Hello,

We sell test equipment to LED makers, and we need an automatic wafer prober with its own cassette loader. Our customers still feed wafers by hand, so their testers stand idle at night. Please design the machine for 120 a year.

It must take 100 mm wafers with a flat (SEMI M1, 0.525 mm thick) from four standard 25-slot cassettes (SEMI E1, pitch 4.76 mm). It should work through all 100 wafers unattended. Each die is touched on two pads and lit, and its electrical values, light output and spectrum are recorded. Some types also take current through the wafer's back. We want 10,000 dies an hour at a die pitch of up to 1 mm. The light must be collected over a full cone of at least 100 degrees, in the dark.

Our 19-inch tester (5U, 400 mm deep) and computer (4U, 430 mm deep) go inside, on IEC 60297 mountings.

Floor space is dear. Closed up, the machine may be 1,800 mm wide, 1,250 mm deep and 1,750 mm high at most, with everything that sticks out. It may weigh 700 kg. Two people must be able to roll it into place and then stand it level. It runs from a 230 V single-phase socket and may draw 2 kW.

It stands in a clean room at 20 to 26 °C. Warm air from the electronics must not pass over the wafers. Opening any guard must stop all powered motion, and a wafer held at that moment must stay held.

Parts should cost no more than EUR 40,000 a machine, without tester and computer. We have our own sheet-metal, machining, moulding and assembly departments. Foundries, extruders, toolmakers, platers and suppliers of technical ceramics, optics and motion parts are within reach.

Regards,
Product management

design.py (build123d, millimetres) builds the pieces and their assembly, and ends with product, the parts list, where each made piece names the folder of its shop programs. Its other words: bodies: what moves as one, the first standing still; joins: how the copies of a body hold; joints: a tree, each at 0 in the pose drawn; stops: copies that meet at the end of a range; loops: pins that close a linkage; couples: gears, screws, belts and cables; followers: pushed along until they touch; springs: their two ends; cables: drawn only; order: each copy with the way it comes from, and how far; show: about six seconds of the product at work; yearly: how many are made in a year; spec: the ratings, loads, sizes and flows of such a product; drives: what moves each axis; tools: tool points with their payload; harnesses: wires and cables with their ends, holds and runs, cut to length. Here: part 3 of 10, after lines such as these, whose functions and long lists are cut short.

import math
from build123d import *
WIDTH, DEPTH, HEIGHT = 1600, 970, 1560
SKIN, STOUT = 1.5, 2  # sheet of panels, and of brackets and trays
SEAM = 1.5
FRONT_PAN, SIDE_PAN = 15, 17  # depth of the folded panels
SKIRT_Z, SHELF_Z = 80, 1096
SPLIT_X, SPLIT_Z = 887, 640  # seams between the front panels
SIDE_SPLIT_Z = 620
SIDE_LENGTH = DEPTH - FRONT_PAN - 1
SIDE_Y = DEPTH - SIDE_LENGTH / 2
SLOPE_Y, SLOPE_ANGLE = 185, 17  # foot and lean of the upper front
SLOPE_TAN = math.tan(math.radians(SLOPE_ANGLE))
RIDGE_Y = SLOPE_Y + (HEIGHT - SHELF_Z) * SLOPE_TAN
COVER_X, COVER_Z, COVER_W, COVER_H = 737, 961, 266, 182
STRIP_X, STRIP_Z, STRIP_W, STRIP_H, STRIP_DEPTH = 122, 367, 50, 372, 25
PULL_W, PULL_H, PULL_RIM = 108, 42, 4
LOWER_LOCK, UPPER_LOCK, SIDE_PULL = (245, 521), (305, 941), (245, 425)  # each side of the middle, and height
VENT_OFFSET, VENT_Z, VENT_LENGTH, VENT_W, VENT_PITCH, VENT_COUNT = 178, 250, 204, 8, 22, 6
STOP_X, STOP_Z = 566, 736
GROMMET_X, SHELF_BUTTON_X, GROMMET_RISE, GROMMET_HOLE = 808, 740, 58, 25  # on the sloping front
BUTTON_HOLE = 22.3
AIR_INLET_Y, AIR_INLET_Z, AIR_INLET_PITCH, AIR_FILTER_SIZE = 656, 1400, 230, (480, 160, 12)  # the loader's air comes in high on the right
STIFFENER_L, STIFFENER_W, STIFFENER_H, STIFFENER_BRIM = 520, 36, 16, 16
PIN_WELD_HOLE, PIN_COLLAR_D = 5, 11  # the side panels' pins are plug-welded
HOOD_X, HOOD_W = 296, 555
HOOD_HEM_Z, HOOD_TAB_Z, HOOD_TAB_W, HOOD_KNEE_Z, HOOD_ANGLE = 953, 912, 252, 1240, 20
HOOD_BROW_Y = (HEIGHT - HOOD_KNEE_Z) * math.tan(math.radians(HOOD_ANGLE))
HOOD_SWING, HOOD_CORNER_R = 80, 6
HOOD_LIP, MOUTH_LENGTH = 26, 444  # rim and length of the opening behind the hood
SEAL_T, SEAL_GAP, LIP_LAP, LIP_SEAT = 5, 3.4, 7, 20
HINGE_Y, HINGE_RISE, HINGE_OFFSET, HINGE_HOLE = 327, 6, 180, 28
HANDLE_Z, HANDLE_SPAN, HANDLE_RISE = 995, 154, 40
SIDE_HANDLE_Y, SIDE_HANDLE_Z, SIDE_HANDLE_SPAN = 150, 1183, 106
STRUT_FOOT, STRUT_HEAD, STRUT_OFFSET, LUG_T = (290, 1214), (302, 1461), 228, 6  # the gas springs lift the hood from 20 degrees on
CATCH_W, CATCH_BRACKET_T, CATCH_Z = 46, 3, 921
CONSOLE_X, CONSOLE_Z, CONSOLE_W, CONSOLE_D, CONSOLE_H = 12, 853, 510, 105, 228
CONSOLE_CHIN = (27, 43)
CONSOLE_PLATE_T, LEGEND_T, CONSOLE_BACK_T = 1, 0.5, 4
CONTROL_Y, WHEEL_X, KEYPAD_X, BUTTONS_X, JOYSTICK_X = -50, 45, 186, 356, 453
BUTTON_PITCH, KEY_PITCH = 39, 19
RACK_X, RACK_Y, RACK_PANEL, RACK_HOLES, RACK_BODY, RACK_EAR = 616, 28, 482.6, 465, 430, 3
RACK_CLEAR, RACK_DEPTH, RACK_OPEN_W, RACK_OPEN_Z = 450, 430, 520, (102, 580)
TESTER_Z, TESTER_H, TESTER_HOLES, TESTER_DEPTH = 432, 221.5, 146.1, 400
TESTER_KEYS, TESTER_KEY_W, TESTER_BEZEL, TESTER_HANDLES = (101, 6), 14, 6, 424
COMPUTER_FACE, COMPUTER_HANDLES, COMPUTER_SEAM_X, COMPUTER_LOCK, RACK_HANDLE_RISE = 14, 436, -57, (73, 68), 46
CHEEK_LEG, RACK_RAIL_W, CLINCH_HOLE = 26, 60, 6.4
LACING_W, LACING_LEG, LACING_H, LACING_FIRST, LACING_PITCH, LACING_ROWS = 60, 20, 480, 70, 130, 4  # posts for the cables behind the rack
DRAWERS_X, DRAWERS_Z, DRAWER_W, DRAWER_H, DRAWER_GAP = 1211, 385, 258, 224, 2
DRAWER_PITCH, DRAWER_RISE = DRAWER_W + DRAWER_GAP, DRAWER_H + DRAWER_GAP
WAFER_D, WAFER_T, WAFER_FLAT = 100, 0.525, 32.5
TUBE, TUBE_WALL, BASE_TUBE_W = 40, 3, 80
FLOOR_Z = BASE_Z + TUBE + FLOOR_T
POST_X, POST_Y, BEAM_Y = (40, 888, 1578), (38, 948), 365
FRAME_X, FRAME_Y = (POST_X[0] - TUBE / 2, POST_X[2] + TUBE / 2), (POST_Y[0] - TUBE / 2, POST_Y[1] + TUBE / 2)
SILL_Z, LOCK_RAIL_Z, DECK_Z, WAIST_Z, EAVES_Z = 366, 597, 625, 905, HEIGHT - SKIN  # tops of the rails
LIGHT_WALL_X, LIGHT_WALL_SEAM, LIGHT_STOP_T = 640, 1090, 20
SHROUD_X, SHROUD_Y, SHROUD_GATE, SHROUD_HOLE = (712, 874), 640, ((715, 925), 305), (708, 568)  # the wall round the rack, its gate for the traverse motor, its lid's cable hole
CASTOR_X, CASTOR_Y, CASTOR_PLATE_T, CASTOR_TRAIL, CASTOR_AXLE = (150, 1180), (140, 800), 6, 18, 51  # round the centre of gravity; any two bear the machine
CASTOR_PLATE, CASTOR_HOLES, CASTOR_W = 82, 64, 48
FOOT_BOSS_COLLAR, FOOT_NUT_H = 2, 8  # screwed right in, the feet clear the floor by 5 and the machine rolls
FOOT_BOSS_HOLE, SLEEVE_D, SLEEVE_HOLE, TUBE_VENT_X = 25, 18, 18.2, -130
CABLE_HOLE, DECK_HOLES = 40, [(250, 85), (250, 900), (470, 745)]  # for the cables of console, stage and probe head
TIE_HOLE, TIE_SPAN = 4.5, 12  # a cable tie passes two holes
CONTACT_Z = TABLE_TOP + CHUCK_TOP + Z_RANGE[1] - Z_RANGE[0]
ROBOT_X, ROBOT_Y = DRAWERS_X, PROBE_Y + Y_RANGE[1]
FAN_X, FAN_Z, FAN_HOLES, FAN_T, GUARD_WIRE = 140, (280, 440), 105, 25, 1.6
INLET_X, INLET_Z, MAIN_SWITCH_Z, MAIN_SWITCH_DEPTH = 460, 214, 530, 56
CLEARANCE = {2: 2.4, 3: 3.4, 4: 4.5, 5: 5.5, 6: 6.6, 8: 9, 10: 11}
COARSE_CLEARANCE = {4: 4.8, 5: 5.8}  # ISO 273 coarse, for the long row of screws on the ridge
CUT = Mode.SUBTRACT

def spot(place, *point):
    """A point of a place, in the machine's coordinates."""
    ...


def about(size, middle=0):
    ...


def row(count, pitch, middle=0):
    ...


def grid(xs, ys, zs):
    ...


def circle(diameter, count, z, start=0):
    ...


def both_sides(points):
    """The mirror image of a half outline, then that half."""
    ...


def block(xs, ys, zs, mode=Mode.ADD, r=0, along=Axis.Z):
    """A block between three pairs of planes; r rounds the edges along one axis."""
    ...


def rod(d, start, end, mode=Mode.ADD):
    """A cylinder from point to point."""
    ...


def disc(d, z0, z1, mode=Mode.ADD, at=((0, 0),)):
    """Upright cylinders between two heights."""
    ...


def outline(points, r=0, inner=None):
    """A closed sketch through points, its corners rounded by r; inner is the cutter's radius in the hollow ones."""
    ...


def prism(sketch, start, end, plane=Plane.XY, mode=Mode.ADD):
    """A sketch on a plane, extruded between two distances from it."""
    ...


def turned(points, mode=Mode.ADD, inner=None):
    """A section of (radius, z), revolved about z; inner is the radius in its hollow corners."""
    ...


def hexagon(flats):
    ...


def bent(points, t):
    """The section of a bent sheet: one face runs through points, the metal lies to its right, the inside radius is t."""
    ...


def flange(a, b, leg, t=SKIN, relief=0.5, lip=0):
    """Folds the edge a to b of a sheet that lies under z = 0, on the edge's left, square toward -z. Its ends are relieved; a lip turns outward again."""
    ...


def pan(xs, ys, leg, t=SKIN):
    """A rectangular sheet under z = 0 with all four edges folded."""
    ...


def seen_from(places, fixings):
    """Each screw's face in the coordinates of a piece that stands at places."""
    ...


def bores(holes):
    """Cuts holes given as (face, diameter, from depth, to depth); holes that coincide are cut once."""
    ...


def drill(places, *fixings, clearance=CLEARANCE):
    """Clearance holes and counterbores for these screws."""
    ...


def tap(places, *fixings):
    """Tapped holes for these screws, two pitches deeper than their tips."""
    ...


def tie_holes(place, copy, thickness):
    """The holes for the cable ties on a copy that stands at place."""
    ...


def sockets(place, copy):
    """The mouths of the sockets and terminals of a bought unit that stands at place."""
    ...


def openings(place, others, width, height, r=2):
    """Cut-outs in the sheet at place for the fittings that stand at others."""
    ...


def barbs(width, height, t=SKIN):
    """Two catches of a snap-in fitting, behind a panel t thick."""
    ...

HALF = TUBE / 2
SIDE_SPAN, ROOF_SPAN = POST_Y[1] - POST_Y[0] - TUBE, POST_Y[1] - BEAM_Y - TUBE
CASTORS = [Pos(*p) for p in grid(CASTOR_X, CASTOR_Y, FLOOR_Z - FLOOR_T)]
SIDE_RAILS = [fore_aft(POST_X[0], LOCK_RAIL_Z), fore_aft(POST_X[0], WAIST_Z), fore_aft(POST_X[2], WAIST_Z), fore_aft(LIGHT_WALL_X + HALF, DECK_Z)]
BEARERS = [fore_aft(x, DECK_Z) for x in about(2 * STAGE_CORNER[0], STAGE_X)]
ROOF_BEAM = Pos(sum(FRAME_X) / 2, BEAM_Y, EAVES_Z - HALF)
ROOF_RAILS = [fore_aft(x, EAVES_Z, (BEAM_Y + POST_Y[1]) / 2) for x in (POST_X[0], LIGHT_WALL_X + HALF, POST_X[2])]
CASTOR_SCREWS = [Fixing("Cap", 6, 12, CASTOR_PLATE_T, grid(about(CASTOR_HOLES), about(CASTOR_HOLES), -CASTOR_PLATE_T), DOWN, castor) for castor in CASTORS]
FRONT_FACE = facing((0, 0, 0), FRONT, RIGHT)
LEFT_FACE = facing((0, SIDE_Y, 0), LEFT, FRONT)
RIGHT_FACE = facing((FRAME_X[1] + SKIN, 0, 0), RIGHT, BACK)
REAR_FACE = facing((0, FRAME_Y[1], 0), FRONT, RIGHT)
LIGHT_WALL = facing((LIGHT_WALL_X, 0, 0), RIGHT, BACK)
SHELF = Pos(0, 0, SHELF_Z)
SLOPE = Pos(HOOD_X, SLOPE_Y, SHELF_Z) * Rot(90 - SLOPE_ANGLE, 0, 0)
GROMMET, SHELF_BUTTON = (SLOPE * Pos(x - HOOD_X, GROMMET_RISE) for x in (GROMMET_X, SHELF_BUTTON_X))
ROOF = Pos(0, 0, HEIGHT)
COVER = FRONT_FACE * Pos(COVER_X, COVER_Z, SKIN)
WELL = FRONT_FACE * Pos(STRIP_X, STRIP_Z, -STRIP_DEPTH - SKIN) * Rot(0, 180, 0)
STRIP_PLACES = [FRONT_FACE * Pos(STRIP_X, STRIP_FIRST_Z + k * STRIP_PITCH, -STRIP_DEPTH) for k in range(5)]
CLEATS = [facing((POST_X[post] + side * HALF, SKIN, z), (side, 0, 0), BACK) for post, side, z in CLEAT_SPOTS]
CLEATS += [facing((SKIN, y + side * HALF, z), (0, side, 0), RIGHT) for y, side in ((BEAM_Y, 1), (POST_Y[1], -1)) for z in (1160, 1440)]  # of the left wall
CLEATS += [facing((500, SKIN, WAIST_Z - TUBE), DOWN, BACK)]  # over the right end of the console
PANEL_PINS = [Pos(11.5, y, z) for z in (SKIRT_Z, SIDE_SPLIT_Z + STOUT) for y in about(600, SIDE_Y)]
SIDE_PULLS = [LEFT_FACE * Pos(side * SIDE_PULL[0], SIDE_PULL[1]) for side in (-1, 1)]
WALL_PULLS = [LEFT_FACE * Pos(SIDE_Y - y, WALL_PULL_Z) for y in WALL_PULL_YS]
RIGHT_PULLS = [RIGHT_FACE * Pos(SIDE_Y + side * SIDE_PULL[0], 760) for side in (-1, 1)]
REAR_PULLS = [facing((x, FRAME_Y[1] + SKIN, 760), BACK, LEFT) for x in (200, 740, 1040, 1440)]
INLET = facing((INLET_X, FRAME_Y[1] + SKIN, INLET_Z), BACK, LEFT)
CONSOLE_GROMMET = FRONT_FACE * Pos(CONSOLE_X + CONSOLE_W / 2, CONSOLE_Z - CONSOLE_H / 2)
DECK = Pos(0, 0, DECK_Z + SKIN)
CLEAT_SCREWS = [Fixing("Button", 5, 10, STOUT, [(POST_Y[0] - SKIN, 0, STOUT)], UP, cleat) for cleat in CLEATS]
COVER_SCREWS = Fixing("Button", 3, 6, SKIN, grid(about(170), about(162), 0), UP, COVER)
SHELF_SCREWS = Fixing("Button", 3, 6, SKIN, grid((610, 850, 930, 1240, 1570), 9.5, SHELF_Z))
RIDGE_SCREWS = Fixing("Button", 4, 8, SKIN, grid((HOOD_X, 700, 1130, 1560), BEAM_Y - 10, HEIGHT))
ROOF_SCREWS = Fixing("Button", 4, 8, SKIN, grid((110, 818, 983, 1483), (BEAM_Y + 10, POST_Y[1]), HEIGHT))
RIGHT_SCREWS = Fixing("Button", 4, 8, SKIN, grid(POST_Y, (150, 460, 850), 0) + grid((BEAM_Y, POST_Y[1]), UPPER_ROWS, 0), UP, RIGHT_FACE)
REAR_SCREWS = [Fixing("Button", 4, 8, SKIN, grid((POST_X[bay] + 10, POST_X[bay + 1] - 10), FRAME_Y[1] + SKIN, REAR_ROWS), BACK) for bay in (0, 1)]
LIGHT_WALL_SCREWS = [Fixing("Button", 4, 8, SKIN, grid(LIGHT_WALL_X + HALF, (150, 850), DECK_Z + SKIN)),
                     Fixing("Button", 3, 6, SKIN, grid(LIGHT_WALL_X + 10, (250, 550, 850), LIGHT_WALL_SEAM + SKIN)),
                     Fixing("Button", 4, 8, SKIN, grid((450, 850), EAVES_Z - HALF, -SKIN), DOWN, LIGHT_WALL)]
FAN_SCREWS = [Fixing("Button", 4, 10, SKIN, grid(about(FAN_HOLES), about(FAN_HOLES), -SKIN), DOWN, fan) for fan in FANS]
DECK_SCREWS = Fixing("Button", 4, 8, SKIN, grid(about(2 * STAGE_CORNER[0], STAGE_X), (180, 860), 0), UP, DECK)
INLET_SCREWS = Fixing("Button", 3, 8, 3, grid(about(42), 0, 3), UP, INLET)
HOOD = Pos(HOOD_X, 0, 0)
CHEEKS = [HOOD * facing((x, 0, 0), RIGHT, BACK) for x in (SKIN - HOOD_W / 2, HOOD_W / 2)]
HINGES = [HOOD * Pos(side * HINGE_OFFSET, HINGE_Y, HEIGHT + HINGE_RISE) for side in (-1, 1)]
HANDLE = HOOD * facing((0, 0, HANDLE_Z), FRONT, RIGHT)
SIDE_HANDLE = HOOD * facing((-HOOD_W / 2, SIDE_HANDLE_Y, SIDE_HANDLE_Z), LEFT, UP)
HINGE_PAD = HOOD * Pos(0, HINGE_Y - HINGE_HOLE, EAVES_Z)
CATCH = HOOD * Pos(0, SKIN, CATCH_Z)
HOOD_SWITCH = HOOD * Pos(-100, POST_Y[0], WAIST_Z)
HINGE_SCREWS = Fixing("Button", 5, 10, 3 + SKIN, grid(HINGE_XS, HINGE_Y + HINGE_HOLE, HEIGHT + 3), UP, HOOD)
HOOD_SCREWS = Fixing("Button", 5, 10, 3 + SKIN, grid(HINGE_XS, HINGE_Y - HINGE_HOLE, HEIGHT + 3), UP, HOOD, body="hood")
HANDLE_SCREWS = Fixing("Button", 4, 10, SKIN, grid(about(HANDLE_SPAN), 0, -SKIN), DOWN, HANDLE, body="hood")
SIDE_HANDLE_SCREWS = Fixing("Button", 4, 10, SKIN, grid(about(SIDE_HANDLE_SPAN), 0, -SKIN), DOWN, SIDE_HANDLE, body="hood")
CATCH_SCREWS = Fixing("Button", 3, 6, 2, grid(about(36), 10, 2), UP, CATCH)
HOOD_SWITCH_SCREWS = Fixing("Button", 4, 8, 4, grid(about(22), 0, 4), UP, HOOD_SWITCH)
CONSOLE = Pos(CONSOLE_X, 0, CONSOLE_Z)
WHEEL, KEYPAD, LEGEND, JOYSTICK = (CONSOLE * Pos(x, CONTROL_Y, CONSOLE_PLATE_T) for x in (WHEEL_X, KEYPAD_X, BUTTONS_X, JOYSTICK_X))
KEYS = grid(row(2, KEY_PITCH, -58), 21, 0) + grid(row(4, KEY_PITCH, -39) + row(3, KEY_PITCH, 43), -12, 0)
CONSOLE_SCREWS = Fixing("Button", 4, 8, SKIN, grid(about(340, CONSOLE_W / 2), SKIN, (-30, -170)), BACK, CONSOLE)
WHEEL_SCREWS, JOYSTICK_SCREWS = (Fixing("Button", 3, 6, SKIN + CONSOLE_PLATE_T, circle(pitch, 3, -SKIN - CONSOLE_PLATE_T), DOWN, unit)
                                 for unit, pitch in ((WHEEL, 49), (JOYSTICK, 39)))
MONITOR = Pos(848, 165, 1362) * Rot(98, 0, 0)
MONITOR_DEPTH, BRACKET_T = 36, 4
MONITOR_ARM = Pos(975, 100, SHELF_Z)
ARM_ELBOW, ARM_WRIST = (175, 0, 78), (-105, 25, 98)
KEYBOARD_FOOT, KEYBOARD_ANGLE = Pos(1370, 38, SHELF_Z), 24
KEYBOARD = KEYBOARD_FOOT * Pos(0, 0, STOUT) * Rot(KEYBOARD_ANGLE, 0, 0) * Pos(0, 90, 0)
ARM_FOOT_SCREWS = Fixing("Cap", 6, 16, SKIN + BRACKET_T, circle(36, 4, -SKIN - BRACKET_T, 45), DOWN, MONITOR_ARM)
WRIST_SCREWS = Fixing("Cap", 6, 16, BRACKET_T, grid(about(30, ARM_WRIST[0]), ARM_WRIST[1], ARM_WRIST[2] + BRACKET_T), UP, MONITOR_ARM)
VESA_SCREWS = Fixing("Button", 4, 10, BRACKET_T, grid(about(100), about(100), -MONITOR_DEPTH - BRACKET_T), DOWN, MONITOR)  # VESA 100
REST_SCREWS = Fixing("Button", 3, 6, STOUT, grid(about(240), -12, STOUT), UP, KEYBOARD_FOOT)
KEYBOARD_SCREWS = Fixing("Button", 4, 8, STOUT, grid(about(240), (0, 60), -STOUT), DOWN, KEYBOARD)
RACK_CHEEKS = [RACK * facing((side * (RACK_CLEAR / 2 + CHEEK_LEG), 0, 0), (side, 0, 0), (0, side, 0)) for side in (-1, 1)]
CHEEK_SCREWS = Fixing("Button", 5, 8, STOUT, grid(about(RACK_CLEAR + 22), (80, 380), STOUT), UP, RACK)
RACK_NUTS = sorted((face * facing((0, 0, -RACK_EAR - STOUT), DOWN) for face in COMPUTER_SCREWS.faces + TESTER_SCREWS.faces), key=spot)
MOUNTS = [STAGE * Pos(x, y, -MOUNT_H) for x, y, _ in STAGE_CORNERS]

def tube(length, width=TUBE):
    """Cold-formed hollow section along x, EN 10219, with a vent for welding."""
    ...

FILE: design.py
def make_side_rail():
    with BuildPart() as piece:
        tube(SIDE_SPAN)
        tap(SIDE_RAILS, LIGHT_WALL_SCREWS[0])
    return piece.part


def make_stage_bearer():
    with BuildPart() as piece:
        tube(SIDE_SPAN)
        disc(SLEEVE_HOLE, -HALF, HALF, CUT, [spot(BEARERS[0].inverse() * mount) for mount in MOUNTS[:2]])
        tap(BEARERS, DECK_SCREWS)
    return piece.part


def make_bearer_sleeve():
    """Keeps a mount's screw from crushing the tube."""
    with BuildPart() as piece:
        disc(SLEEVE_D, -TUBE, 0)
        disc(CLEARANCE[10], -TUBE, 0, CUT)
    return piece.part


def make_roof_beam():
    with BuildPart() as piece:
        tube(FRAME_X[1] - FRAME_X[0])
        tap(ROOF_BEAM, RIDGE_SCREWS, ROOF_SCREWS, HINGE_SCREWS)
    return piece.part


def make_roof_rail():
    with BuildPart() as piece:
        tube(ROOF_SPAN)
        tap(ROOF_RAILS, LIGHT_WALL_SCREWS[2])
    return piece.part


def make_strut_hanger():
    """Hangs from the roof beam and carries a gas spring's foot."""
    with BuildPart() as piece:
        y, z = BEAM_Y - STRUT_FOOT[0], EAVES_Z - TUBE - STRUT_FOOT[1]
        prism(outline([(-14, -14), (50, -14), (y + 20, 40), (y + 20, z), (y - 20, z), (18, 14), (-14, 14)], 2), *about(LUG_T))
        disc(6, -LUG_T, LUG_T, CUT)
    return piece.part


def make_lock_keeper():
    with BuildPart() as piece:
        prism(bent([(16, STOUT), (36, STOUT), (36, -26)], STOUT), *about(40), Plane.YZ)
    return piece.part


def make_levelling_foot():
    with BuildPart() as piece:
        disc(80, 4, 16)
        fillet(piece.edges().sort_by(Axis.Z)[-1], 11)
        prism(hexagon(24), 16, 21)
        disc(16, 21, 70)
    return piece.part


def make_foot_pad():
    with BuildPart() as piece:
        disc(80, 0, 4)
    return piece.part


def make_foot_nut():
    with BuildPart() as piece:
        prism(hexagon(24), 0, FOOT_NUT_H)
        disc(16, 0, FOOT_NUT_H, CUT)
    return piece.part


def make_castor_fork():
    with BuildPart() as piece:
        block(about(CASTOR_PLATE), about(CASTOR_PLATE), (-CASTOR_PLATE_T, 0), r=6)
        disc(70, -16, -CASTOR_PLATE_T)
        for side in (-1, 1):
            prism(outline([(-16, -16), (18, -16), (30, -54), (22, -62), (8, -58)]), *about(4, side * (CASTOR_W / 2 + 2.5)), Plane.XZ)
        rod(12, *grid(CASTOR_TRAIL, about(CASTOR_W + 8), -CASTOR_AXLE))
        drill(CASTORS[0], CASTOR_SCREWS[0])
    return piece.part


def make_castor_wheel():
    with BuildPart() as piece:
        half = CASTOR_W / 2
        turned([(6.02, -half), (23, -half), (25, 2 - half), (25, half - 2), (23, half), (6.02, half)])
    return piece.part


# ---------------------------------------------------------------- panels
def pull_openings(place, pulls):
    openings(place, pulls, PULL_W - 2 * PULL_RIM + 0.2, PULL_H - 2 * PULL_RIM + 0.2)


def vents(*middles):
    """Fields of six air slots."""
    with BuildSketch() as slots:
        with Locations(*middles), GridLocations(1, VENT_PITCH, 1, VENT_COUNT):
            SlotOverall(VENT_LENGTH, VENT_W)
    prism(slots.sketch, -SKIN, 0, mode=CUT)


def side_panel(z0, z1, lock, pin_holes):
    """A lift-off panel: two pins in its lower edge, two cam locks."""
    pan(about(SIDE_LENGTH), (z0, z1), SIDE_PAN)
    with BuildSketch() as hole:
        Circle(9.6)
        Rectangle(16.2, 20, mode=Mode.INTERSECT)
    for side in (-1, 1):
        prism(Pos(side * lock[0], lock[1]) * hole.sketch, -SKIN, 0, mode=CUT)
    for pin in PANEL_PINS[:2]:
        x, _, depth = spot(LEFT_FACE.inverse() * pin)
        for d, z in pin_holes:
            rod(d, (x, z - SKIN, depth), (x, z + SKIN, depth), CUT)


def under_slope(z, gap=0.2):
    """The point just behind the sloping front at height z."""
    return SLOPE_Y + (z - SHELF_Z) * SLOPE_TAN + (SKIN + gap) / math.cos(math.radians(SLOPE_ANGLE)), z


def make_lower_front_panel():
    with BuildPart() as piece:
        top = SHELF_Z - SKIN
        corners = [(0, SPLIT_Z), (0, SKIRT_Z), (WIDTH, SKIRT_Z), (WIDTH, top), (SPLIT_X, top)]
        prism(outline([*corners, (SPLIT_X, SPLIT_Z)]), -SKIN, 0)
        for a, b in zip(corners, corners[1:]):
            flange(a, b, FRONT_PAN)
        block(about(RACK_OPEN_W, RACK_X), RACK_OPEN_Z, (-SKIN, 0), CUT, SKIN)
        block(about(STRIP_W, STRIP_X), about(STRIP_H, STRIP_Z), (-SKIN, 0), CUT, 2)
        block(about(2 * DRAWER_PITCH + DRAWER_GAP, DRAWERS_X), (DRAWERS_Z - DRAWER_GAP, DRAWERS_Z + 2 * DRAWER_RISE), (-SKIN, 0), CUT, 1)
        tap(FRONT_FACE, SHELF_SCREWS)
    return piece.part


def make_upper_front_panel():
    with BuildPart() as piece:
        left, right = about(HOOD_W + 2 * SEAM, HOOD_X)
        tab = about(HOOD_TAB_W + 4, HOOD_X)
        low, side, top, hem, notch = SPLIT_Z + SEAM, SPLIT_X - SEAM, SHELF_Z - SKIN, HOOD_HEM_Z - 2, HOOD_TAB_Z - 2
        corners = [(0, SHELF_Z), (0, low), (side, low), (side, top), (right, top)]
        prism(outline([*corners, (right, hem), (tab[1], hem), (tab[1], notch), (tab[0], notch), (tab[0], hem), (left, hem), (left, SHELF_Z)]), -SKIN, 0)
        for a, b in zip(corners, corners[1:]):
            flange(a, b, FRONT_PAN)
        block(about(COVER_W - 30, COVER_X), about(COVER_H - 40, COVER_Z), (-SKIN, 0), CUT, 6)
        disc(BUTTON_HOLE, -SKIN, 0, CUT, [(STOP_X, STOP_Z)])
        disc(CABLE_HOLE, -SKIN, 0, CUT, [spot(FRONT_FACE.inverse() * CONSOLE_GROMMET)])  # the console's cables
        drill(FRONT_FACE, CONSOLE_SCREWS)
        tap(FRONT_FACE, COVER_SCREWS, SHELF_SCREWS)
    return piece.part


def make_panel_cleat():
    """Spot-welded behind a panel and screwed to a post."""
    with BuildPart() as piece:
        prism(bent([(50, 0), (0, 0), (0, 24)], STOUT), -15, 15, Plane.XZ)
        drill(CLEATS[0], CLEAT_SCREWS[0])
    return piece.part


def make_rack_reveal():
    """Sill and jambs of the rack's opening, welded behind the front panel; the right jamb ends at the post."""
    with BuildPart() as piece:
        (left, right), (sill, top) = about(RACK_OPEN_W, RACK_X), RACK_OPEN_Z
        prism(bent([(left, top - 15), (left, sill), (right, sill), (right, top)], SKIN), 0.5 - RACK_Y, -SKIN)  # the left jamb clears the brake's ram
        block((POST_X[1] - HALF - 1, WIDTH), (0, top), (-RACK_Y, 0.5 - FRAME_Y[0]), CUT)
    return piece.part


def make_service_cover():
    with BuildPart() as piece:
        block(about(COVER_W), about(COVER_H), (-SKIN, 0), r=6)
        drill(COVER, COVER_SCREWS)
    return piece.part


def make_switch_well():
    with BuildPart() as piece:
        pan(about(STRIP_W + 8), about(STRIP_H + 8), STRIP_DEPTH)
        disc(BUTTON_HOLE, -SKIN, 0, CUT, [spot(WELL.inverse() * place) for place in STRIP_PLACES[:3]])
        openings(WELL, STRIP_PLACES[3:], 30.2, 30.2, 0.5)
    return piece.part


def make_lower_side_panel():
    with BuildPart() as piece:
        side_panel(SKIRT_Z, SIDE_SPLIT_Z, LOWER_LOCK, [(PIN_WELD_HOLE, SKIRT_Z), (4.5, SIDE_SPLIT_Z)])
        vents((-VENT_OFFSET, VENT_Z), (VENT_OFFSET, VENT_Z))
        pull_openings(LEFT_FACE, SIDE_PULLS)
    return piece.part


def make_upper_side_panel():
    with BuildPart() as piece:
        side_panel(SIDE_SPLIT_Z + STOUT, SHELF_Z, UPPER_LOCK, [(PIN_WELD_HOLE, SIDE_SPLIT_Z + STOUT)])
    return piece.part


def make_panel_pin():
    """Welded under a side panel; its collar sets the seam."""
    with BuildPart() as piece:
        plug, collar = PIN_WELD_HOLE / 2 - 0.1, PIN_COLLAR_D / 2
        turned([(0, SKIN), (plug, SKIN), (plug, 0), (collar, 0), (collar, -STOUT), (2, -STOUT), (2, -6), (1.2, -8), (0, -8)])
    return piece.part


def make_left_wall():
    """Flush with the side panels; the lip of its lower flange keeps light out of the seam, and its front flange is the rim for the hood's seal."""
    with BuildPart() as piece:
        low, back, leg, rim = SHELF_Z + STOUT, SIDE_Y - DEPTH, FRAME_X[0] - SKIN, HOOD_X - HOOD_W / 2 + HOOD_LIP
        corners = [(back, low), (SIDE_Y - SLOPE_Y - STOUT * SLOPE_TAN, low), (SIDE_Y - RIDGE_Y, HEIGHT), (back, HEIGHT)]
        prism(outline(corners), -SKIN, 0)
        for a, b, depth, lip in zip(corners, corners[1:] + corners[:1], (leg, rim, leg, leg), (LIP_SEAT, 0, 0, 0)):
            flange(a, b, depth, relief=20 if lip else 2, lip=lip)
        with Locations(LEFT_FACE.inverse() * SLOPE):
            block((leg - HOOD_X, 0), (MOUTH_LENGTH - 0.5, HEIGHT), (-SKIN - 0.5, 0.5), CUT)
        pull_openings(LEFT_FACE, WALL_PULLS)
    return piece.part


def make_right_panel():
    """Its slots."""
    with BuildPart() as piece:
        front, back, shelf = FRONT_PAN + 1, FRAME_Y[1] + SKIN, SHELF_Z - SKIN
        prism(outline([(front, SKIRT_Z), (back, SKIRT_Z), (back, EAVES_Z), under_slope(EAVES_Z), under_slope(shelf), (front, shelf)], 2), -SKIN, 0)
        vents(*[(y, AIR_INLET_Z) for y in about(AIR_INLET_PITCH, AIR_INLET_Y)])
        pull_openings(RIGHT_FACE, RIGHT_PULLS)
        drill(RIGHT_FACE, RIGHT_SCREWS)
    return piece.part


def make_air_filter():
    """Cleans the air that falls through the loader to the fans, and keeps out the room's light."""
    with BuildPart() as piece:
        width, height, depth = AIR_FILTER_SIZE
        block(about(width), about(height), (0, depth), r=4)
    return piece.part


def make_prober_rear_panel():
    """Carries the fans, the mains inlet and the main switch."""
    with BuildPart() as piece:
        block((FRAME_X[0] + 0.5, POST_X[1] - 0.5), (SKIRT_Z, EAVES_Z), (-SKIN, 0), r=2)
        with BuildSketch():
            with Locations(*[(FAN_X, z) for z in FAN_Z]), GridLocations(1, 9, 1, 11):
                SlotOverall(90, 5)
        extrude(amount=-SKIN, mode=CUT)
        vents((RACK_X + 60, TESTER_Z), (RACK_X + 60, VENT_Z))
        pull_openings(REAR_FACE, REAR_PULLS[:2])
        openings(REAR_FACE, [INLET], 33, 25)
        disc(BUTTON_HOLE, -SKIN, 0, CUT, [(INLET_X, MAIN_SWITCH_Z)])
        drill(REAR_FACE, REAR_SCREWS[0], *FAN_SCREWS)
        tap(REAR_FACE, INLET_SCREWS)
    return piece.part


def make_loader_rear_panel():
    """Comes off to reach the robot."""
    with BuildPart() as piece:
        block((POST_X[1] + 0.5, FRAME_X[1] - 0.5), (SKIRT_Z, EAVES_Z), (-SKIN, 0), r=2)
        pull_openings(REAR_FACE, REAR_PULLS[2:])
        drill(REAR_FACE, REAR_SCREWS[1])
    return piece.part


def make_shelf_panel():
    """Shelf, sloping front and ridge in one sheet, with the mouth that the hood covers."""
    with BuildPart() as piece:
        rise, mouth = HEIGHT - SHELF_Z, HOOD_W / 2 - HOOD_LIP
        prism(bent([(2, 0), (SLOPE_Y, 0), (RIDGE_Y, rise), (BEAM_Y - 0.5, rise)], SKIN), FRAME_X[0] - SKIN, WIDTH, Plane.YZ)
        block((0, HOOD_X + mouth), (0, SLOPE_Y - 10), (-SKIN, 0), CUT)
        block((0, HOOD_X + HOOD_W / 2 + SEAM), (0, FRONT_PAN + 3), (-SKIN, 0), CUT)
        with Locations(SHELF.inverse() * SLOPE):
            block((-HOOD_W, mouth), (-20, 4), (-20, 20), CUT)
            block((-HOOD_W, mouth), (-20, MOUTH_LENGTH), (-5, 5), CUT, 8)
        for place, d in ((GROMMET, GROMMET_HOLE), (SHELF_BUTTON, BUTTON_HOLE)):
            with Locations(SHELF.inverse() * place):
                disc(d, -SKIN - 1, 1, CUT)
        drill(SHELF, SHELF_SCREWS, ARM_FOOT_SCREWS)
        drill(SHELF, RIDGE_SCREWS, HINGE_SCREWS, clearance=COARSE_CLEARANCE)
        tap(SHELF, REST_SCREWS)
    return piece.part


def make_roof_panel():
    with BuildPart() as piece:
        block((FRAME_X[0] - SKIN, WIDTH), (BEAM_Y + 0.5, DEPTH), (-SKIN, 0), r=2)
        drill(ROOF, ROOF_SCREWS)
    return piece.part


def make_panel_stiffener():
    """A hat section, spot-welded behind each wide flat panel."""
    with BuildPart() as piece:
        side = [(STIFFENER_W / 2, STIFFENER_H), (STIFFENER_W / 2, SKIN), (STIFFENER_W / 2 + STIFFENER_BRIM, SKIN)]
        prism(bent(both_sides(side), SKIN), *about(STIFFENER_L), Plane.YZ)
    return piece.part


def make_deck_sheet():
    """Keeps the rack's light and warm air from the stage."""
    with BuildPart() as piece:
        block((FRAME_X[0], LIGHT_WALL_X - 2 * SKIN), (SKIN + 1, FRAME_Y[1]), (-SKIN, 0), r=2)
        for y in POST_Y:
            block(about(TUBE + 4, POST_X[0] - 1), about(TUBE + 2, y), (-SKIN, 0), CUT, 2)
        disc(54, -SKIN, 0, CUT, [spot(mount) for mount in MOUNTS])
        disc(CABLE_HOLE, -SKIN, 0, CUT, DECK_HOLES)
        tie_holes(DECK, "Deck sheet-1", SKIN)
        drill(DECK, DECK_SCREWS)
    return piece.part


def grommet(hole, bore, t=SKIN):
    r = hole / 2
    turned([(bore / 2, -t - 2), (r, -t - 2), (r + 0.7, -t), (r, -t), (r, 0), (r + 3, 0), (r + 2, 3), (bore / 2, 3)])


def make_deck_grommet():
    with BuildPart() as piece:
        grommet(CABLE_HOLE, CABLE_HOLE - 6)
    return piece.part


def make_grommet():
    with BuildPart() as piece:
        grommet(GROMMET_HOLE, 11)
    return piece.part


def make_lower_light_wall():
    """Parts the dark prober from the loader; the fork passes its slot. Its ends are cut back to pass down between the rails."""
    with BuildPart() as piece:
        section = [(LIGHT_WALL_SEAM, 20), (LIGHT_WALL_SEAM, -SKIN), (DECK_Z, -SKIN), (DECK_Z, 30)]
        prism(bent(section, SKIN), SKIN + 1, FRAME_Y[1] - 1, Plane.YZ)
        for ys in ((0, POST_Y[0] + HALF + 1), (POST_Y[1] - HALF - 1, DEPTH)):
            block(ys, (DECK_Z, WAIST_Z + 1), (-SKIN, 30), CUT)
        block(about(WAFER_D + 30, ROBOT_Y), about(24, CONTACT_Z - 4), (-SKIN, 0), CUT, 5)
        drill(LIGHT_WALL, LIGHT_WALL_SCREWS[0])
        tap(LIGHT_WALL, LIGHT_WALL_SCREWS[1])
    return piece.part


def make_front_light_stop():
    """Black foam that closes the light wall between the front rails and the skin."""
    with BuildPart() as piece:
        back, low, rail = POST_Y[0] + HALF + 1, DECK_Z + SKIN, WAIST_Z - TUBE
        corners = [(FRONT_PAN, low), (back, low), (back, rail), (FRAME_Y[0], rail), (FRAME_Y[0], WAIST_Z + 1), (SKIN, WAIST_Z + 1),
                   (SKIN, SPLIT_Z + 5), (FRONT_PAN, SPLIT_Z + 5)]
        prism(outline(corners), -LIGHT_STOP_T, 0)
    return piece.part


def make_rear_light_stop():
    """Black foam that closes the light wall between the rear rails."""
    with BuildPart() as piece:
        block((POST_Y[1] - HALF - 1, FRAME_Y[1]), (DECK_Z + SKIN, WAIST_Z - TUBE), (-LIGHT_STOP_T, 0))
    return piece.part


def make_rack_shroud():
    """Keeps the air of rack and pump from the wafers; the fans draw the loader's air in through its gate."""
    with BuildPart() as piece:
        (left, right), (gate, head) = SHROUD_X, SHROUD_GATE
        prism(bent([(left, FRAME_Y[1] - 1), (left, SHROUD_Y), (right, SHROUD_Y), (right, POST_Y[0] + HALF)], SKIN), FLOOR_Z, DECK_Z)
        block(about(10, left), gate, (0, head), CUT, 6, Axis.X)
        block(about(10, left), (POST_Y[1] - HALF - 1, DEPTH), (DECK_Z - TUBE - 1, DECK_Z), CUT)
    return piece.part


def make_shroud_lid():
    """Closes the deck from the light wall to the shroud."""
    with BuildPart() as piece:
        (left, right), rail, front, back = SHROUD_X, LIGHT_WALL_X + 31, POST_Y[0] + HALF + 0.5, POST_Y[1]
        prism(outline([(rail, front), (right, front), (right, SHROUD_Y), (left, SHROUD_Y), (left, back), (rail, back)], 2), -SKIN, 0)
        disc(CABLE_HOLE, -SKIN, 0, CUT, [SHROUD_HOLE])
    return piece.part


def make_upper_light_wall():
    """Closes the prober's side up to the roof."""
    with BuildPart() as piece:
        beam, foot = EAVES_Z - TUBE - 1, under_slope(LIGHT_WALL_SEAM + 10, 1)
        prism(bent([(EAVES_Z - 2, -SKIN), (LIGHT_WALL_SEAM, -SKIN), (LIGHT_WALL_SEAM, 20)], SKIN), foot[0], FRAME_Y[1] - 1, Plane.YZ)
        prism(outline([foot, under_slope(HEIGHT, 1), (0, HEIGHT)]), -SKIN, 0, mode=CUT)
        for y in (BEAM_Y, POST_Y[1]):
            block(about(TUBE + 2, y), (beam, HEIGHT), (-SKIN, 0), CUT)
        drill(LIGHT_WALL, *LIGHT_WALL_SCREWS[1:])
    return piece.part


def make_flush_pull():
    with BuildPart() as piece:
        block(about(PULL_W), about(PULL_H), (0, 2), r=8)
        block(about(PULL_W - 2 * PULL_RIM), about(PULL_H - 2 * PULL_RIM), (-14, 0), r=5)
        block(about(PULL_W - 2 * PULL_RIM - 3), about(PULL_H - 2 * PULL_RIM - 3), (-12.5, 2), CUT, 3.5)
        barbs(40, PULL_H - 2 * PULL_RIM)
    return piece.part


def make_lock_barrel():
    with BuildPart() as piece:
        disc(19, -16, 0)
        block(about(16), about(20), (-16, 0), Mode.INTERSECT)
        turned([(0, 0), (15, 0), (15, 1.5), (12.5, 4), (0, 4)])
        block(about(8), about(8), (-FRAME_X[0] - 3, -16))
        disc(13, -8, 4, CUT)
        prism(outline([p[:2] for p in circle(9.3, 3, 0)]), -8, 2)  # only a triangular wrench turns it, so that the panel is a fixed guard
    return piece.part


def make_lock_nut():
    with BuildPart() as piece:
        prism(hexagon(22), -3, 0)
        disc(19, -3, 0, CUT)
    return piece.part


def make_lock_cam():
    with BuildPart() as piece:
        block(about(16), (-9, 32), (-2, 0), r=4)
        block(about(8), about(8), (-2, 0), CUT)
    return piece.part


# ---------------------------------------------------------------- hood
def before_slope(z):
    """The point on the face of the hood's seal at height z."""
    return under_slope(z, -SKIN - SEAL_GAP)

def hood_cheek():
    lean = math.radians(HOOD_ANGLE)
    knee, brow = HOOD_KNEE_Z - SKIN * math.tan(lean / 2), HOOD_BROW_Y + SKIN * math.tan(math.pi / 4 - lean / 2)
    prism(outline([(SKIN, HOOD_HEM_Z), (FRONT_PAN, HOOD_HEM_Z), (FRONT_PAN, SHELF_Z), before_slope(SHELF_Z), before_slope(EAVES_Z),
                   (brow, EAVES_Z), (SKIN, knee)], SKIN), -SKIN, 0)


def bar_handle(span):
    for x in about(span):
        block(about(12, x), about(16), (0, HANDLE_RISE), r=2, along=Axis.X)
    block(about(span), about(14), (HANDLE_RISE - 11, HANDLE_RISE - 1), r=3, along=Axis.X)


def strut_eye():
    rod(16, (-5, 0, 0), (5, 0, 0))
    rod(8.1, (-5, 0, 0), (5, 0, 0), CUT)


def make_hood_shell():
    with BuildPart() as piece:
        prism(bent([(0, HOOD_TAB_Z), (0, HOOD_KNEE_Z), (HOOD_BROW_Y, HEIGHT), (before_slope(EAVES_Z)[0], HEIGHT)], SKIN), *about(HOOD_W), Plane.YZ)
        for side in (-1, 1):
            block((side * HOOD_TAB_W / 2, side * HOOD_W), (0, SKIN), (HOOD_TAB_Z, HOOD_HEM_Z), CUT)
        fillet(piece.edges().filter_by(Axis.Y).group_by(Axis.Z)[0], HOOD_CORNER_R)
        drill(HOOD, HOOD_SCREWS, HANDLE_SCREWS)
    return piece.part


def make_left_hood_cheek():
    with BuildPart() as piece:
        hood_cheek()
        drill(CHEEKS[0], SIDE_HANDLE_SCREWS)
    return piece.part


def make_right_hood_cheek():
    with BuildPart() as piece:
        hood_cheek()
    return piece.part


def make_hood_lug():
    """Takes a gas spring's head."""
    with BuildPart() as piece:
        top = EAVES_Z - STRUT_HEAD[1]
        prism(outline([(-12, -10), (10, -10), (10, 20), (0, 50), (7, top), (-107, top)], 2), *about(LUG_T))
        disc(6, -LUG_T, LUG_T, CUT)
    return piece.part


def make_hinge_pad():
    """Tapped bar under the hood's top; it takes the gas springs' push from the lugs to the hinges."""
    with BuildPart() as piece:
        block(about(2 * STRUT_OFFSET), about(24), (-LUG_T, 0))
        tap(HINGE_PAD, HOOD_SCREWS)
    return piece.part


def make_catch_bracket():
    """Welded behind the front rail."""
    with BuildPart() as piece:
        back = POST_Y[0] + HALF + CATCH_BRACKET_T - SKIN
        prism(bent([(3, 0), (back, 0), (back, WAIST_Z - 30 - CATCH_Z)], CATCH_BRACKET_T), *about(CATCH_W), Plane.YZ)
        tap(CATCH, CATCH_SCREWS)
    return piece.part


def make_hood_catch():
    """Its poles pull on the hood's tab."""
    with BuildPart() as piece:
        block(about(CATCH_W), (1, 17), (0, 2), r=2)
        block(about(26), (1, 17), (0, 14), r=1)
        for z in about(7, 7):
            block(about(22), (0, 1), about(1.5, z))
        drill(CATCH, CATCH_SCREWS)
    return piece.part


def make_hood_seal():
    """Keeps light out along the hood's rim."""
    with BuildPart() as piece:
        block(about(HOOD_W), (6, MOUTH_LENGTH + 38), (0, SEAL_T))
        block(about(HOOD_W - 30), (0, MOUTH_LENGTH + 23), (0, SEAL_T), CUT)
    return piece.part


def make_light_lip():
    """Spot-welded behind the front panel; the hood's hem shuts against it."""
    with BuildPart() as piece:
        end, tab = HOOD_W / 2 - 4, HOOD_TAB_W / 2
        upper, lower = (both_sides([(tab - k, HOOD_TAB_Z + k), (tab - k, HOOD_HEM_Z + k), (end, HOOD_HEM_Z + k)]) for k in (LIP_LAP, -LIP_SEAT))
        prism(outline(lower + upper[::-1], 2), -SKIN, 0)
    return piece.part


def make_hood_handle():
    with BuildPart() as piece:
        bar_handle(HANDLE_SPAN)
        tap(HANDLE, HANDLE_SCREWS)
    return piece.part


def make_side_handle():
    with BuildPart() as piece:
        bar_handle(SIDE_HANDLE_SPAN)
        tap(SIDE_HANDLE, SIDE_HANDLE_SCREWS)
    return piece.part


def make_hinge_fixed_leaf():
    with BuildPart() as piece:
        block(about(60), (0, 36), (-HINGE_RISE, 3 - HINGE_RISE))
        rod(11, (-30, 0, 0), (30, 0, 0))
        with Locations(Rot(-HOOD_SWING, 0, 0)):
            block(about(60), (-13, 0), (3 - HINGE_RISE, 3))  # the stop
        block(about(24.2), (-14, 9), (-7, 14), CUT)
        rod(6, (-30, 0, 0), (30, 0, 0))
        drill(HINGES[0], HINGE_SCREWS)
    return piece.part


def make_hinge_moving_leaf():
    with BuildPart() as piece:
        block(about(60), (-36, -6.5), (-HINGE_RISE, 3 - HINGE_RISE))
        block(about(24), (-8, 0), (-5, 3 - HINGE_RISE))
        rod(11, (-12, 0, 0), (12, 0, 0))
        rod(6.1, (-12, 0, 0), (12, 0, 0), CUT)
        drill(HINGES[0], HOOD_SCREWS)
    return piece.part


def make_gas_spring_rod():
    with BuildPart() as piece:
        disc(8, 6, 180)
        strut_eye()
    return piece.part


def make_gas_spring_tube():
    with BuildPart() as piece:
        turned([(0, -6), (4, -6), (4, -20), (9, -20), (9, -208), (4.03, -208), (4.03, -45), (0, -45)])
        strut_eye()
    return piece.part


def make_strut_pin():
    with BuildPart() as piece:
        turned([(0, -6), (3, -6), (3, 0), (4, 0), (4, 10.5), (6.5, 10.5), (6.5, 16), (0, 16)])
        prism(hexagon(4), 13, 16, mode=CUT)
    return piece.part


def make_hood_switch():
    with BuildPart() as piece:
        block(about(36), (-20, 8), (0, 4))
        block(about(36), (-20, -7), (0, 36))
        drill(HOOD_SWITCH, HOOD_SWITCH_SCREWS)
    return piece.part


def make_hood_magnet():
    with BuildPart() as piece:
        block(about(36), about(16), (0, 13), r=2)
    return piece.part


# ---------------------------------------------------------------- console
def console_section(inset=0):
    run, rise = CONSOLE_CHIN
    lean = math.atan2(run, rise)
    return [(0, inset - CONSOLE_H), (run - CONSOLE_D + inset * math.tan(math.pi / 4 - lean / 2), inset - CONSOLE_H),
            (inset - CONSOLE_D, rise - CONSOLE_H + inset * math.tan(lean / 2)), (inset - CONSOLE_D, -inset), (0, -inset)]


def control_holes():
    disc(41, -SKIN, CONSOLE_PLATE_T, CUT, [(WHEEL_X, CONTROL_Y)])
    disc(31, -SKIN, CONSOLE_PLATE_T, CUT, [(JOYSTICK_X, CONTROL_Y)])
    drill(CONSOLE, WHEEL_SCREWS, JOYSTICK_SCREWS)
    disc(BUTTON_HOLE, -SKIN, CONSOLE_PLATE_T, CUT, grid(row(3, BUTTON_PITCH, BUTTONS_X), CONTROL_Y + 4, 0))
    block(about(30, KEYPAD_X), about(8, CONTROL_Y), (-SKIN, CONSOLE_PLATE_T), CUT, 2)


def operator_neck(head, height):
    """The threaded neck and the rim of a 22 mm operator, IEC 60947-5-1."""
    turned([(4.05, -16), (11, -16), (11, 0), (head / 2, 0), (head / 2, height - 1), (head / 2 - 1, height), (11.6, height), (11.6, 1), (4.05, 1)])


def make_console_shell():
    with BuildPart() as piece:
        prism(bent(console_section(), SKIN), 0, CONSOLE_W, Plane.YZ)
        control_holes()
    return piece.part


def make_console_end():
    with BuildPart() as piece:
        prism(outline(console_section(SKIN), SKIN), -SKIN, 0)
    return piece.part


def make_console_back():
    """A frame through which the controls are fitted."""
    with BuildPart() as piece:
        block((SKIN, CONSOLE_W - SKIN), (SKIN - CONSOLE_H, -SKIN), (0, CONSOLE_BACK_T))
        block((20, CONSOLE_W - 20), (-155, -45), (0, CONSOLE_BACK_T), CUT, 6)
        tap(CONSOLE * FRONT_FACE, CONSOLE_SCREWS)
    return piece.part


def make_console_plate():
    with BuildPart() as piece:
        block((8, CONSOLE_W - 8), about(90, CONTROL_Y), (0, CONSOLE_PLATE_T), r=5)
        control_holes()
    return piece.part


def make_legend_plate():
    with BuildPart() as piece:
        block(about(122), about(60), (0, LEGEND_T), r=5)
        disc(BUTTON_HOLE, 0, LEGEND_T, CUT, grid(row(3, BUTTON_PITCH), 4, 0))
    return piece.part


def make_keypad():
    with BuildPart() as piece:
        block(about(196), about(78), (0, 1), r=5)
        add(make_key_mat(), mode=CUT)
        block(about(26), about(3), (-12, 0))  # its plug
    return piece.part


def make_key_mat():
    """The nine keys, on one web under the keypad's face."""
    with BuildPart(mode=Mode.PRIVATE) as piece:
        block(about(160), about(60), (0, 0.5))
        block(about(36), about(8), (0, 0.5), CUT)
        with Locations(*KEYS):
            block(about(15), about(14), (0, 3), r=2)
        chamfer(piece.edges().group_by(Axis.Z)[-1], 0.6)
    return piece.part


def make_hand_wheel_case():
    with BuildPart() as piece:
        turned([(0, -26), (20, -26), (20, 0), (31, 0), (31, 6), (3.03, 6), (3.03, -14), (0, -14)])
        tap(WHEEL, WHEEL_SCREWS)
    return piece.part


def make_hand_wheel_dial():
    with BuildPart() as piece:
        turned([(0, -14), (3, -14), (3, 6.5), (30, 6.5), (30, 12), (25, 17), (25, 34), (24, 35), (0, 35)])
        disc(10, 35, 52, at=[(16, -2)])
        with PolarLocations(0, 20):
            block((29.6, 31), about(0.6), (6.5, 11), CUT)
    return piece.part


def make_joystick_base():
    with BuildPart() as piece:
        turned([(0, -34), (15, -34), (15, 0), (24, 0), (24, 4), (23, 5), (0, 5)])
        with Locations((0, 0, 2)):
            Sphere(13.1, mode=CUT)
        tap(JOYSTICK, JOYSTICK_SCREWS)
    return piece.part


def make_joystick_lever():
    with BuildPart() as piece:
        Sphere(13)
        turned([(0, 9.6), (21, 9.6), (21, 13), (16, 18), (17, 22), (12, 27), (13.5, 31), (9, 37), (9, 45), (11.5, 50), (11.5, 69), (9.5, 71), (0, 71)])
    return piece.part


def make_button_bezel():
    with BuildPart() as piece:
        operator_neck(30, 9)
    return piece.part


def make_button_cap():
    with BuildPart() as piece:
        turned([(0, -16), (4, -16), (4, 5), (11.55, 5), (11.55, 9.5), (10.5, 10.5), (0, 10.5)])
    return piece.part


def make_contact_block():
    with BuildPart() as piece:
        block(about(30), about(40), (-46, 0), r=3)
        disc(22, -16, 0, CUT)
    return piece.part


def make_stop_guard():
    with BuildPart() as piece:
        turned([(11.15, 0), (30, 0), (42, 42), (40, 42), (28.5, 2), (11.15, 2)])
        with PolarLocations(0, 3, 90):
            block((0, 45), about(34), (8, 60), CUT, 6, Axis.X)
    return piece.part


def make_stop_button():
    with BuildPart() as piece:
        turned([(0, -16), (11, -16), (11, 0), (15, 0), (15, 12), (11, 14), (11, 22), (20, 24), (20, 32), (16, 36), (0, 37)])
    return piece.part


def make_stop_contacts():
    with BuildPart() as piece:
        block(about(30), about(40), (-46, 0), r=3)
        disc(22, -16, 0, CUT)
    return piece.part


def make_vacuum_switch():
    with BuildPart() as piece:
        block(about(35), about(35), (0, 8), r=2)
        block(about(30), about(30), (-25, 0), r=1)
        disc(10, -33, -25)
        block(about(26), (-1, 13), (7.5, 8), CUT, 1)
        disc(6, 8, 9, at=grid(row(3, 9), -9, 0))
        barbs(12, 30)
    return piece.part


# ---------------------------------------------------------------- monitor and keyboard
def arm_link(a, b, z0, z1):
    """A link of the monitor's arm between two of its pivots."""
    with BuildSketch() as link:
        SlotCenterPoint(((a[0] + b[0]) / 2, (a[1] + b[1]) / 2), a[:2], 44)
    prism(link.sketch, z0, z1)


def make_monitor():
    with BuildPart() as piece:
        block(about(440), about(280), (-20, 0), r=6)
        block(about(300), about(190), (-MONITOR_DEPTH, -20), r=20)
        block(about(410), about(240, 5), (-3, 0), CUT)
        tap(MONITOR, VESA_SCREWS)
        sockets(MONITOR, "Monitor-1")
    return piece.part


def make_monitor_screen():
    with BuildPart() as piece:
        block(about(407), about(237, 5), (-3, -2))
    return piece.part


def make_monitor_arm_foot():
    with BuildPart() as piece:
        turned([(0, 0), (50, 0), (50, 6), (30, 16), (25, 30), (0, 30)])
        arm_link((0, 0), ARM_ELBOW, 30, 62)
        fillet(piece.edges().group_by(Axis.Z)[-1], 6)
        disc(20, 62, ARM_ELBOW[2], at=[ARM_ELBOW])
        tap(MONITOR_ARM, ARM_FOOT_SCREWS)
    return piece.part


def make_monitor_arm_link():
    with BuildPart() as piece:
        arm_link(ARM_ELBOW, (ARM_WRIST[0] - 10, ARM_WRIST[1]), 62, ARM_WRIST[2])
        fillet(piece.edges().group_by(Axis.Z)[-1], 8)
        block((ARM_ELBOW[0] - 85, ARM_ELBOW[0] + 24), about(52, 3), (63, 123), r=29, along=Axis.Y)
        disc(20.1, 62, ARM_ELBOW[2] + 1, CUT, [ARM_ELBOW])
        tap(MONITOR_ARM, WRIST_SCREWS)
    return piece.part


def make_arm_backing_plate():
    """Spreads the arm's load under the shelf."""
    with BuildPart() as piece:
        block(about(200), about(140), (-SKIN - BRACKET_T, -SKIN), r=8)
        drill(MONITOR_ARM, ARM_FOOT_SCREWS)
    return piece.part


def make_monitor_bracket():
    """Joins the arm's wrist to the VESA 100 holes."""
    with BuildPart() as piece:
        top, low = (spot(MONITOR_ARM.inverse() * MONITOR, 0, y, -MONITOR_DEPTH) for y in (62, -105))
        seat = ARM_WRIST[2] + BRACKET_T
        prism(bent([(ARM_WRIST[1] - 20, seat), (low[1] - 11, seat), low[1:], top[1:]], BRACKET_T), *about(124, top[0]), Plane.YZ)
        drill(MONITOR_ARM, WRIST_SCREWS)
        bores([(face, CLEARANCE[4], -1, BRACKET_T + 1) for _, face in seen_from(MONITOR_ARM, [VESA_SCREWS])])
    return piece.part


def make_keyboard_rest():
    with BuildPart() as piece:
        run, rise = 170 * math.cos(math.radians(KEYBOARD_ANGLE)), 170 * math.sin(math.radians(KEYBOARD_ANGLE))
        prism(bent([(-22, STOUT), (0, STOUT), (run, rise + STOUT), (run - 20, 0.6)], STOUT), *about(300), Plane.YZ)
        drill(KEYBOARD_FOOT, REST_SCREWS, KEYBOARD_SCREWS)
    return piece.part


def make_keyboard():
    with BuildPart() as piece:
        block(about(330), about(170), (0, 22), r=22)
        fillet(piece.edges().group_by(Axis.Z)[-1], 6)
        block(about(15 * KEY_PITCH), about(5 * KEY_PITCH, 22), (16, 22), CUT)
        block(about(70), about(40, -52), (21.5, 22), CUT, 3)
        tap(KEYBOARD, KEYBOARD_SCREWS)
    return piece.part


def make_keyboard_keys():
    with BuildPart() as piece:
        block(about(15 * KEY_PITCH), about(5 * KEY_PITCH), (0, 2))
        with GridLocations(KEY_PITCH, KEY_PITCH, 15, 5):
            block(about(KEY_PITCH - 3), about(KEY_PITCH - 3), (2, 9))
    return piece.part


# ---------------------------------------------------------------- rack
def rack_cheek(side, place, nuts):
    """Upright and side of the rack, IEC 60297; x runs to the rear on the right cheek."""
    top = RACK_OPEN_Z[1] - FLOOR_Z
    block((0, side * RACK_DEPTH), (0, top), (-STOUT, 0))
    for edge, leg in (([(0, top), (0, 0)], CHEEK_LEG), ([(side * 30, 0), (side * RACK_DEPTH, 0)], 28)):
        flange(*edge[::side], leg, STOUT)
    for window in ((110, 220), (300, 450)):
        block((side * 90, side * (RACK_DEPTH - 60)), window, (-STOUT, 0), CUT, 10)
    drill(place, CHEEK_SCREWS)
    bores([(place.inverse() * nut, CLINCH_HOLE, 0, STOUT) for nut in nuts])


def rack_case(height, depth):
    block(about(RACK_PANEL), about(height), (0, RACK_EAR), r=2)
    block(about(RACK_BODY), about(height), (-depth, 0))


def patch(width, height, x, y):
    """A sketch of a field on a unit's face."""
    (left, right), (low, high) = about(width, x), about(height, y)
    return outline([(left, low), (right, low), (right, high), (left, high)], 2)


def inlay(field, face, rise=0, mode=Mode.ADD):
    """A window or switch of a rack unit, or its seat; its brim is caught behind the unit's face."""
    with BuildSketch() as brim:
        add(field)
        offset(amount=2)
    prism(brim.sketch, face - 2 * STOUT, face - STOUT, mode=mode)
    prism(field, face - STOUT, face + rise, mode=mode)


def key_mat(mode=Mode.ADD):
    """Five rows of five keys, on one mat behind the tester's face."""
    with Locations(TESTER_KEYS):
        block(about(5 * KEY_PITCH), about(5 * KEY_PITCH), (0, RACK_EAR - STOUT), mode)
        with GridLocations(KEY_PITCH, KEY_PITCH, 5, 5):
            block(about(TESTER_KEY_W), about(TESTER_KEY_W), (0, RACK_EAR + 1), mode, 3)


def door_lock(mode=Mode.ADD):
    """The barrel in the computer's door, and the nut behind it."""
    disc(12, 0, COMPUTER_FACE, mode, [COMPUTER_LOCK])
    disc(15, COMPUTER_FACE - 2 * STOUT, COMPUTER_FACE - STOUT, mode, [COMPUTER_LOCK])


def make_left_rack_cheek():
    with BuildPart() as piece:
        rack_cheek(-1, RACK_CHEEKS[0], RACK_NUTS[:4])
    return piece.part


def make_right_rack_cheek():
    with BuildPart() as piece:
        rack_cheek(1, RACK_CHEEKS[1], RACK_NUTS[4:])
    return piece.part


def make_rack_rail():
    """Spot-welded to a cheek; a unit slides in on it."""
    with BuildPart() as piece:
        prism(bent([(0, -26), (0, 0), (RACK_RAIL_W, 0)], STOUT), *about(380), Plane.XZ)
    return piece.part


def make_lacing_post():
    """A channel with rows of holes for cable ties, welded to the floor plate."""
    with BuildPart() as piece:
        prism(bent(both_sides([(LACING_W / 2, 0), (LACING_W / 2, -LACING_LEG)]), STOUT), -LACING_H, 0, Plane.XZ)
        disc(TIE_HOLE, -STOUT, 0, CUT, grid(row(4, TIE_SPAN), [LACING_FIRST + level * LACING_PITCH for level in range(LACING_ROWS)], 0))
    return piece.part


def make_clinch_nut():
    with BuildPart() as piece:
        disc(8.7, 0, 2)
        disc(CLINCH_HOLE, -0.9, 0)
        disc(5, -0.9, 2, CUT)
    return piece.part
